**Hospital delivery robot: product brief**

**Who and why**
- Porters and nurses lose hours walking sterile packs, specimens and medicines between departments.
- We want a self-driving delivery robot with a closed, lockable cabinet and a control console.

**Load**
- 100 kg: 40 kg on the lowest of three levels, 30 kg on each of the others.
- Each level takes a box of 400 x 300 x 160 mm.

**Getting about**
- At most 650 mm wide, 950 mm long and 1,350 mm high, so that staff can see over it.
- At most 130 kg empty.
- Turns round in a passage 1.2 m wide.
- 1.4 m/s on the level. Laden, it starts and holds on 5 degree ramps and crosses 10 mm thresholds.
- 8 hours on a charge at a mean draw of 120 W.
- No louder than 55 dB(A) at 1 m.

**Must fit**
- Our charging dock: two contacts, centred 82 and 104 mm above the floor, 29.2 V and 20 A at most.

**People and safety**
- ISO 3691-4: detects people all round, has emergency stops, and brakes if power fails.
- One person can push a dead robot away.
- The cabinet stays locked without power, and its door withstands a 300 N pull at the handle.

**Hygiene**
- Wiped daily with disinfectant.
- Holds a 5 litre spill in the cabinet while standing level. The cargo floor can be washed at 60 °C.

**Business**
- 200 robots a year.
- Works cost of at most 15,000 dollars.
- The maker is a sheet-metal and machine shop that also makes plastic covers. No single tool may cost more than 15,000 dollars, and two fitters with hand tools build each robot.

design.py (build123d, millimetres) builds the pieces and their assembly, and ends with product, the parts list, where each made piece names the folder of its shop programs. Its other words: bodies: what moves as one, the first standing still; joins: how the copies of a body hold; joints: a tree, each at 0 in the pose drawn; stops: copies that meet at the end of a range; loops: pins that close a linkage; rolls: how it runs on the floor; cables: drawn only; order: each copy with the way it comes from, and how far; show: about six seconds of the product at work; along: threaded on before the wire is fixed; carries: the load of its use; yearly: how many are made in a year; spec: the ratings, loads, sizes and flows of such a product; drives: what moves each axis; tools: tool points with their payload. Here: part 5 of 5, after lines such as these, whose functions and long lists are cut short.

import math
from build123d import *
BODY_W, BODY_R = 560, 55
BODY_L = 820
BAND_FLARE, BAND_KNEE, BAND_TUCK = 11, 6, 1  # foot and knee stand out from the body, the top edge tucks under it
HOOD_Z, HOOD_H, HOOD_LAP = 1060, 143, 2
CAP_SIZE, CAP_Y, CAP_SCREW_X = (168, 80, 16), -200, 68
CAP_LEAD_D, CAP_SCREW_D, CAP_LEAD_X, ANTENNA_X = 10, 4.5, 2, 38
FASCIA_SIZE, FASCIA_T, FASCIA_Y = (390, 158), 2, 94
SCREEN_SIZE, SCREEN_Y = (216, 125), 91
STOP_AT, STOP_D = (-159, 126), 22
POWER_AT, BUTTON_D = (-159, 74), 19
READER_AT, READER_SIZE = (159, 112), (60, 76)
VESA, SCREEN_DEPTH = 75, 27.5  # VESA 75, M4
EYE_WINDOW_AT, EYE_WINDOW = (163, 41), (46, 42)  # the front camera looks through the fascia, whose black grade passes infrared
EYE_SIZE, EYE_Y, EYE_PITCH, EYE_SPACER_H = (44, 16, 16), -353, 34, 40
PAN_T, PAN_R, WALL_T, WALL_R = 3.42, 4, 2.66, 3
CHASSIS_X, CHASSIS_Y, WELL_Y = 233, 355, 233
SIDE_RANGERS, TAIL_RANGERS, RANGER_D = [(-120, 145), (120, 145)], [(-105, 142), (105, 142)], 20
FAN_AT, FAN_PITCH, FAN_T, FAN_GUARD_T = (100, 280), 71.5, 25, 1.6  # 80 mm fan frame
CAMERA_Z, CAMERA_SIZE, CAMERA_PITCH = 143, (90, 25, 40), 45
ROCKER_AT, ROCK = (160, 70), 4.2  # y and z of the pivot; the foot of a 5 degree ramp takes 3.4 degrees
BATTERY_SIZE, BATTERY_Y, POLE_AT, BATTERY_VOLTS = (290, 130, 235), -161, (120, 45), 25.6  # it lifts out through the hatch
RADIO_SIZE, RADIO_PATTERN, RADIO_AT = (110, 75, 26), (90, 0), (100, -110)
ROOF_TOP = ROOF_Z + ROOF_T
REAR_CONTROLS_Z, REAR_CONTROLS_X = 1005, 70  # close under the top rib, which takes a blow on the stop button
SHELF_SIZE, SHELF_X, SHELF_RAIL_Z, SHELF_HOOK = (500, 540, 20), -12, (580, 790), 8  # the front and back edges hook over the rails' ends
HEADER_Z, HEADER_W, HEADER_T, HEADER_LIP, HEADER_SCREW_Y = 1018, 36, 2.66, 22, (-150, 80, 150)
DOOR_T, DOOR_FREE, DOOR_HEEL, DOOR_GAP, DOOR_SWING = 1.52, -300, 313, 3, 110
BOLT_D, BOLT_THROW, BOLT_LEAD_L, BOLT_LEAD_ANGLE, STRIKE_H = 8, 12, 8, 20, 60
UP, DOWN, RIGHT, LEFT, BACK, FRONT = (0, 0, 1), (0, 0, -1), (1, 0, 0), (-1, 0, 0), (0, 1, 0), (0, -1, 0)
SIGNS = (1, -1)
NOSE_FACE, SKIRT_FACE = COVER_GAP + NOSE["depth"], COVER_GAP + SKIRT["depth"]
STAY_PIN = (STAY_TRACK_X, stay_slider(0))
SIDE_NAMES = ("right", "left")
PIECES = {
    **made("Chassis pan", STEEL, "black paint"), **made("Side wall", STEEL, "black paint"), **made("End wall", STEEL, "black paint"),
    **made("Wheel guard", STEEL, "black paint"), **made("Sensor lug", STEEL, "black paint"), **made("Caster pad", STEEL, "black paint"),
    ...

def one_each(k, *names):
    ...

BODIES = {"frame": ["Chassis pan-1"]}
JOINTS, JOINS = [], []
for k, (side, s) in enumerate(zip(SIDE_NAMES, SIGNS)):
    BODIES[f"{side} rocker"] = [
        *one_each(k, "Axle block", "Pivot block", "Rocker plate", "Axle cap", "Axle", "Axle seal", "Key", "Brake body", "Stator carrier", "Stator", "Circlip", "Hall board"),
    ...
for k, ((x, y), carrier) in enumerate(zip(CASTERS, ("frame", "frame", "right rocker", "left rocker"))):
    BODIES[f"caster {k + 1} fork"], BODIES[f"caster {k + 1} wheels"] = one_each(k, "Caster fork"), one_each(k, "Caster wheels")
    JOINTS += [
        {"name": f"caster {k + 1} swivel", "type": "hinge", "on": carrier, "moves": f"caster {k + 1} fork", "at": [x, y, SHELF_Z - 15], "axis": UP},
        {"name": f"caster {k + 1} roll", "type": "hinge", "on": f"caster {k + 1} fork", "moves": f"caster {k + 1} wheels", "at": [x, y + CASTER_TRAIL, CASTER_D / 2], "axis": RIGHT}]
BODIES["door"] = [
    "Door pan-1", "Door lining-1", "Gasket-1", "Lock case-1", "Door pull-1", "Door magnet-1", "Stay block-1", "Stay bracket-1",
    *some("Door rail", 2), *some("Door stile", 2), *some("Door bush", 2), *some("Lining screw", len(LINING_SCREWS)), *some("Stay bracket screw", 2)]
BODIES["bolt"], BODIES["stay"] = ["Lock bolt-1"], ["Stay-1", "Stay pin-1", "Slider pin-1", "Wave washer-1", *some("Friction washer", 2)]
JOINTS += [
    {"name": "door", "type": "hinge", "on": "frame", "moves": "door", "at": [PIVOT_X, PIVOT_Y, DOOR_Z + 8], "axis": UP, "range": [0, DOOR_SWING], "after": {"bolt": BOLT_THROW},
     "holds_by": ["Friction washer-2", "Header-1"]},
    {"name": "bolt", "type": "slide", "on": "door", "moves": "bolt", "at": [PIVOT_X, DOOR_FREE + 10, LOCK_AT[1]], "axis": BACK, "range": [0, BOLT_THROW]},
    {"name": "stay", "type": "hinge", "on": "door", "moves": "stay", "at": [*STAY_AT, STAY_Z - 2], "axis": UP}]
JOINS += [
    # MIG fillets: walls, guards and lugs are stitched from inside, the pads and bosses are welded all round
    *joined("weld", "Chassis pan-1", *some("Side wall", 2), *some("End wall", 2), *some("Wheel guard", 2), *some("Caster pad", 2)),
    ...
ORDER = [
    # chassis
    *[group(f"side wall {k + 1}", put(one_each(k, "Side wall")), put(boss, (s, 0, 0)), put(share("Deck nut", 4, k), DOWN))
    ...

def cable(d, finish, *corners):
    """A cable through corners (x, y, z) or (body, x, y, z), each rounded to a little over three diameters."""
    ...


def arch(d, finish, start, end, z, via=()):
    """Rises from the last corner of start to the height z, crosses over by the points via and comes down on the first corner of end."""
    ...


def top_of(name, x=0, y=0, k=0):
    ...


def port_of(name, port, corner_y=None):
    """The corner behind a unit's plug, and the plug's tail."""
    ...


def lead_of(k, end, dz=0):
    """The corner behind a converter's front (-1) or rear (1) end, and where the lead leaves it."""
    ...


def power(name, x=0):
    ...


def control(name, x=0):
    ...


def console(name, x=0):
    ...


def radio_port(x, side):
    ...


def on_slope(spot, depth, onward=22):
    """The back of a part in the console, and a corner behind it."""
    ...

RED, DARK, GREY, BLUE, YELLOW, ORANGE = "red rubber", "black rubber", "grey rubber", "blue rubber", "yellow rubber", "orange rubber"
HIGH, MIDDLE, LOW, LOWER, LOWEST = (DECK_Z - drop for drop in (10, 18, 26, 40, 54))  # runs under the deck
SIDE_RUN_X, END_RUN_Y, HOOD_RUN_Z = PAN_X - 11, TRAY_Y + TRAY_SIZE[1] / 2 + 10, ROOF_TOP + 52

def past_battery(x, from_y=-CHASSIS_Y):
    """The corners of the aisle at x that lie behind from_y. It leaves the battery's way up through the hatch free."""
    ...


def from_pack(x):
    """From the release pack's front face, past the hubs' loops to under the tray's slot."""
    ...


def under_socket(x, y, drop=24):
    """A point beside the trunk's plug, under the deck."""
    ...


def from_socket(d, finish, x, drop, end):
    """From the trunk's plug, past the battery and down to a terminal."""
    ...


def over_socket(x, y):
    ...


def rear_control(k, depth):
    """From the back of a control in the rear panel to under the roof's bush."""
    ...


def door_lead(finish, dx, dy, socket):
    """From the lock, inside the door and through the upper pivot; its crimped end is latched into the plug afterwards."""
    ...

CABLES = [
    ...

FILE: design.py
    # low voltage
    arch(5, RED, top_of("Contactor", -8, -22), top_of("Branch fuse", y=-16, k=1), LOW),
    arch(5, RED, top_of("Branch fuse", y=16, k=1), power("feed", -4), LOW),
    arch(5, DARK, top_of("Minus bar", 8, 30), power("feed", 4), LOWER),
    arch(4.5, DARK, power("12 V"), lead_of(0, -1), MIDDLE),
    arch(4.5, DARK, power("24 V"), lead_of(1, -1), LOWEST),
    arch(4.5, DARK, lead_of(0, 1)[::-1], port_of("Computer", "12 V"), LOWEST),
    arch(4.5, DARK, lead_of(1, 1, -8)[::-1], control("supply"), LOWEST),
    arch(4, DARK, lead_of(1, 1, 8)[::-1], top_of("Safety relay", -28, 40), LOW),
    # stop, fields and brakes
    arch(4, YELLOW, control("relay"), top_of("Safety relay", 10, 40), LOW),
    *[arch(4, YELLOW, top_of("Safety relay", 9 * k - 37, -40), top_of("Contactor", -11, -24, k), MIDDLE) for k in (1, 2)],
    arch(4, YELLOW, top_of("Safety relay", 0, -40), port_of("Servo driver", "stop"), LOWER),
    *[arch(4.5, GREY, port_of("Servo driver", f"speed {k}")[::-1], top_of("Safety relay", 9 * k - 28, 40), LOWER) for k in (1, 2)],
    arch(3, YELLOW, port_of("Servo driver", "safe")[::-1], power("safe"), LOWER),
    arch(3, YELLOW, power("sense"), top_of("Safety relay", 0, 40), HIGH),
    arch(3, RED, power("brakes"), port_of("Servo driver", "brakes"), MIDDLE),
    arch(4, DARK, from_pack(-48), power("pack"), LOWER),
    from_socket(3, RED, 0, 7, power("button")),
    arch(3, RED, over_socket(1, -4.9), rear_control(1, 32)[::-1], HOOD_RUN_Z + 18),
    cable(2.5, RED, *[(s * REAR_CONTROLS_X, BODY_L / 2 - depth, REAR_CONTROLS_Z - 6) for s, depth in ((-1, 32), (-1, 50), (1, 50), (1, 32))]),  # key switch to button
    # signals
    arch(4, BLUE, control("can 3"), port_of("Computer", "can"), LOWER),
    arch(4, BLUE, control("can 2"), port_of("Servo driver", "can"), LOW),
    arch(3, BLUE, control("can 1"), top_of("Inertial unit"), LOWEST),
    *[arch(3, GREY, [(-x, CHASSIS_Y + NOSE_FACE - 16, z), (-x, END_RUN_Y, z)], control(f"ranger {k}"), MIDDLE) for k, (x, z) in enumerate(TAIL_RANGERS, 5)],
    arch(4, BLUE, [(0, CHASSIS_Y, CAMERA_Z), (0, END_RUN_Y + 1, CAMERA_Z)], port_of("Computer", "camera"), LOWEST),
    arch(3, DARK, [(x - FAN_AT[0], CHASSIS_Y - WALL_T - FAN_T + 4, FAN_AT[1]) for x in (40, 54)] + [(54 - FAN_AT[0], END_RUN_Y - 8, FAN_AT[1])], control("fan"), HIGH),
    arch(3, DARK, [(FAN_AT[0], WALL_T + 25 - CHASSIS_Y, FAN_AT[1]), (FAN_AT[0], 8 - END_RUN_Y, FAN_AT[1])], control("sound"), LOW, past_battery(190)),
    # key circuit
    arch(2.5, RED, top_of("Main fuse", -9, 30), top_of("Key fuse", y=16), LOWEST - 20),
    from_socket(2.5, RED, 3, 12, top_of("Key fuse", y=-16)), from_socket(2.5, RED, -3, 16, top_of("Contactor", -11, 24)),
    arch(2.5, DARK, top_of("Contactor", 11, 24), top_of("Minus bar", 9, -30), HIGH),
    arch(3, RED, over_socket(1, 4.9), rear_control(2, 32)[::-1], HOOD_RUN_Z + 14),
    # trunk
    from_socket(8, DARK, 0, 24, control("trunk")),
    cable(4.5, BLUE, under_socket(-10, 0), under_socket(-25, 0), (under_socket(-25, 0)[0], 0, under_socket(0, 0)[2]),
          (*port_of("Computer", "trunk")[0][:2], under_socket(0, 0)[2]), *port_of("Computer", "trunk")),
    arch(8, DARK, over_socket(-2.4, 0), console("trunk"), HOOD_RUN_Z - 8),
    arch(4.5, BLUE, over_socket(4.1, 0), radio_port(-40, -1), HOOD_RUN_Z - 8),
    # console, roof and door
    cable(4.5, DARK, *on_slope((-80, SCREEN_Y), SCREEN_DEPTH), (-80, -215, HOOD_RUN_Z), (*console("light 1")[0][:2], HOOD_RUN_Z), *console("light 1")),
    cable(4.5, BLUE, *on_slope((80, SCREEN_Y), SCREEN_DEPTH), (*radio_port(40, -1)[0][:2], HOOD_RUN_Z), *radio_port(40, -1)),
    cable(4, YELLOW, *on_slope(STOP_AT, 40 - FASCIA_T, 14), (STOP_AT[0], -220, HOOD_RUN_Z + 6), (*console("front")[0][:2], HOOD_RUN_Z + 6), *console("front")),

    cable(3, GREY, *on_slope(POWER_AT, 32 - FASCIA_T, 12), (-125, -250, HOOD_RUN_Z - 14), (*console("reset")[0][:2], HOOD_RUN_Z - 14), *console("reset")),
    cable(3, GREY, *on_slope(READER_AT, 25 - FASCIA_T), (*console("reader")[0][:2], HOOD_RUN_Z + 3), *console("reader")),
    cable(3, BLUE, *[(EYE_WINDOW_AT[0], EYE_Y + y, ROOF_TOP + EYE_SPACER_H + 6) for y in (EYE_SIZE[1] / 2, 48)], *on_slope((95, SCREEN_Y + 10), SCREEN_DEPTH)[::-1]),
    arch(4.5, DARK, console("can 1"), radio_port(0, 1), HOOD_RUN_Z),
    *[cable(1.8, DARK, *[(s * x, CAP_Y, HOOD_Z + HOOD_H + z) for x, z in ((ANTENNA_X - 14, 4), (ANTENNA_X - 14, 10), (CAP_LEAD_X, 10))],
            (s * CAP_LEAD_X, CAP_Y, HOOD_RUN_Z + 20), (RADIO_AT[0] + s * 20, CAP_Y, ROOF_TOP + 12),
            (RADIO_AT[0] + s * 20, RADIO_AT[1] - RADIO_SIZE[1] / 2, ROOF_TOP + 12)) for s in SIGNS],
    arch(3.5, YELLOW, rear_control(0, 40), console("rear"), HOOD_RUN_Z + 10),
    door_lead(RED, -0.7, -0.7, console("lock", -5)), door_lead(DARK, 0.7, -0.7, console("lock", -2.5)),
    door_lead(GREY, -0.7, 0.7, console("lock", 2.5)), door_lead(BLUE, 0.7, 0.7, console("lock", 5)),
]

product = {
    "name": "Hospital delivery robot",
    "yearly": 200,
    "pieces": PIECES,
    "bodies": BODIES,
    "joins": JOINS,
    "joints": JOINTS,
    "stops": [
        *[{"joint": f"{side} suspension", "at": end, "between": one_each(k, "Pivot block", "Rocker stop")} for k, side in enumerate(SIDE_NAMES) for end in (-ROCK, ROCK)],
        {"joint": "door", "at": 0, "between": ["Door magnet-1", "Strike-1"]},
        {"joint": "door", "at": DOOR_SWING, "between": ["Slider pin-1", "Header-1"]},
    ],
    "loops": [{"between": ["frame", "stay"], "type": "slot", "at": [*STAY_PIN, HEADER_Z], "axis": UP, "along": BACK}],
    # With 100 kg aboard each wheel needs 12.2 N m to gain 0.3 m/s2 up 5 degrees, and 7.5 N m of its 16 N m brake to stand there.
    # That is 300 N of thrust, with over 800 N on the treads. Laden, it takes a 10 mm step rolling, from 0.2 m/s.
    "drives": [
        *[{"joint": f"{side} wheel", "by": one_each(k, "Stator", "Magnet ring"), "rated": 15, "peak": 30, "speed": 972, "brake": True} for k, side in enumerate(SIDE_NAMES)],
        {"joint": "bolt", "by": ["Lock case-1", "Lock bolt-1"], "rated": 50, "peak": 80, "speed": 20},
    ],
    "rolls": {"along": FRONT, "wheels": [
        *[[f"{side} wheel", f"Tread-{k + 1}"] for k, side in enumerate(SIDE_NAMES)], *[[f"caster {k + 1} roll", f"Caster wheels-{k + 1}"] for k in range(4)]]},
    "tools": [{"on": "Shelf-1", "at": [0, 0, SHELF_RAIL_Z[0] + SHELF_SIZE[2]], "payload_kg": 100}],
    "carries": [{"on": ["Tub stand-1"], "newtons": 400}, {"on": ["Shelf-1"], "newtons": 300}, {"on": ["Shelf-2"], "newtons": 300}],
    "cables": CABLES,
    "order": ORDER,
    "show": [
        {"light": True, "seconds": 0.3},
        {"move": {"roll": 700}, "seconds": 2},
        {"move": {"bolt": BOLT_THROW}, "seconds": 0.5},
        {"move": {"door": DOOR_SWING}, "seconds": 1.3},
        {"move": {"door": 0}, "seconds": 1.1},
        {"move": {"bolt": 0}, "seconds": 0.5},
        {"move": {f"caster {k + 1} swivel": 180 for k in range(4)}, "seconds": 0.6},
        {"move": {"roll": 0}, "seconds": 1.5},
    ],
    "spec": {"size": [BODY_W + 2 * BAND_FLARE, None, HOOD_Z + HOOD_H + CAP_SIZE[2]], "grams": 100000, "volts": BATTERY_VOLTS, "watts": 120, "run_hours": 8},
}
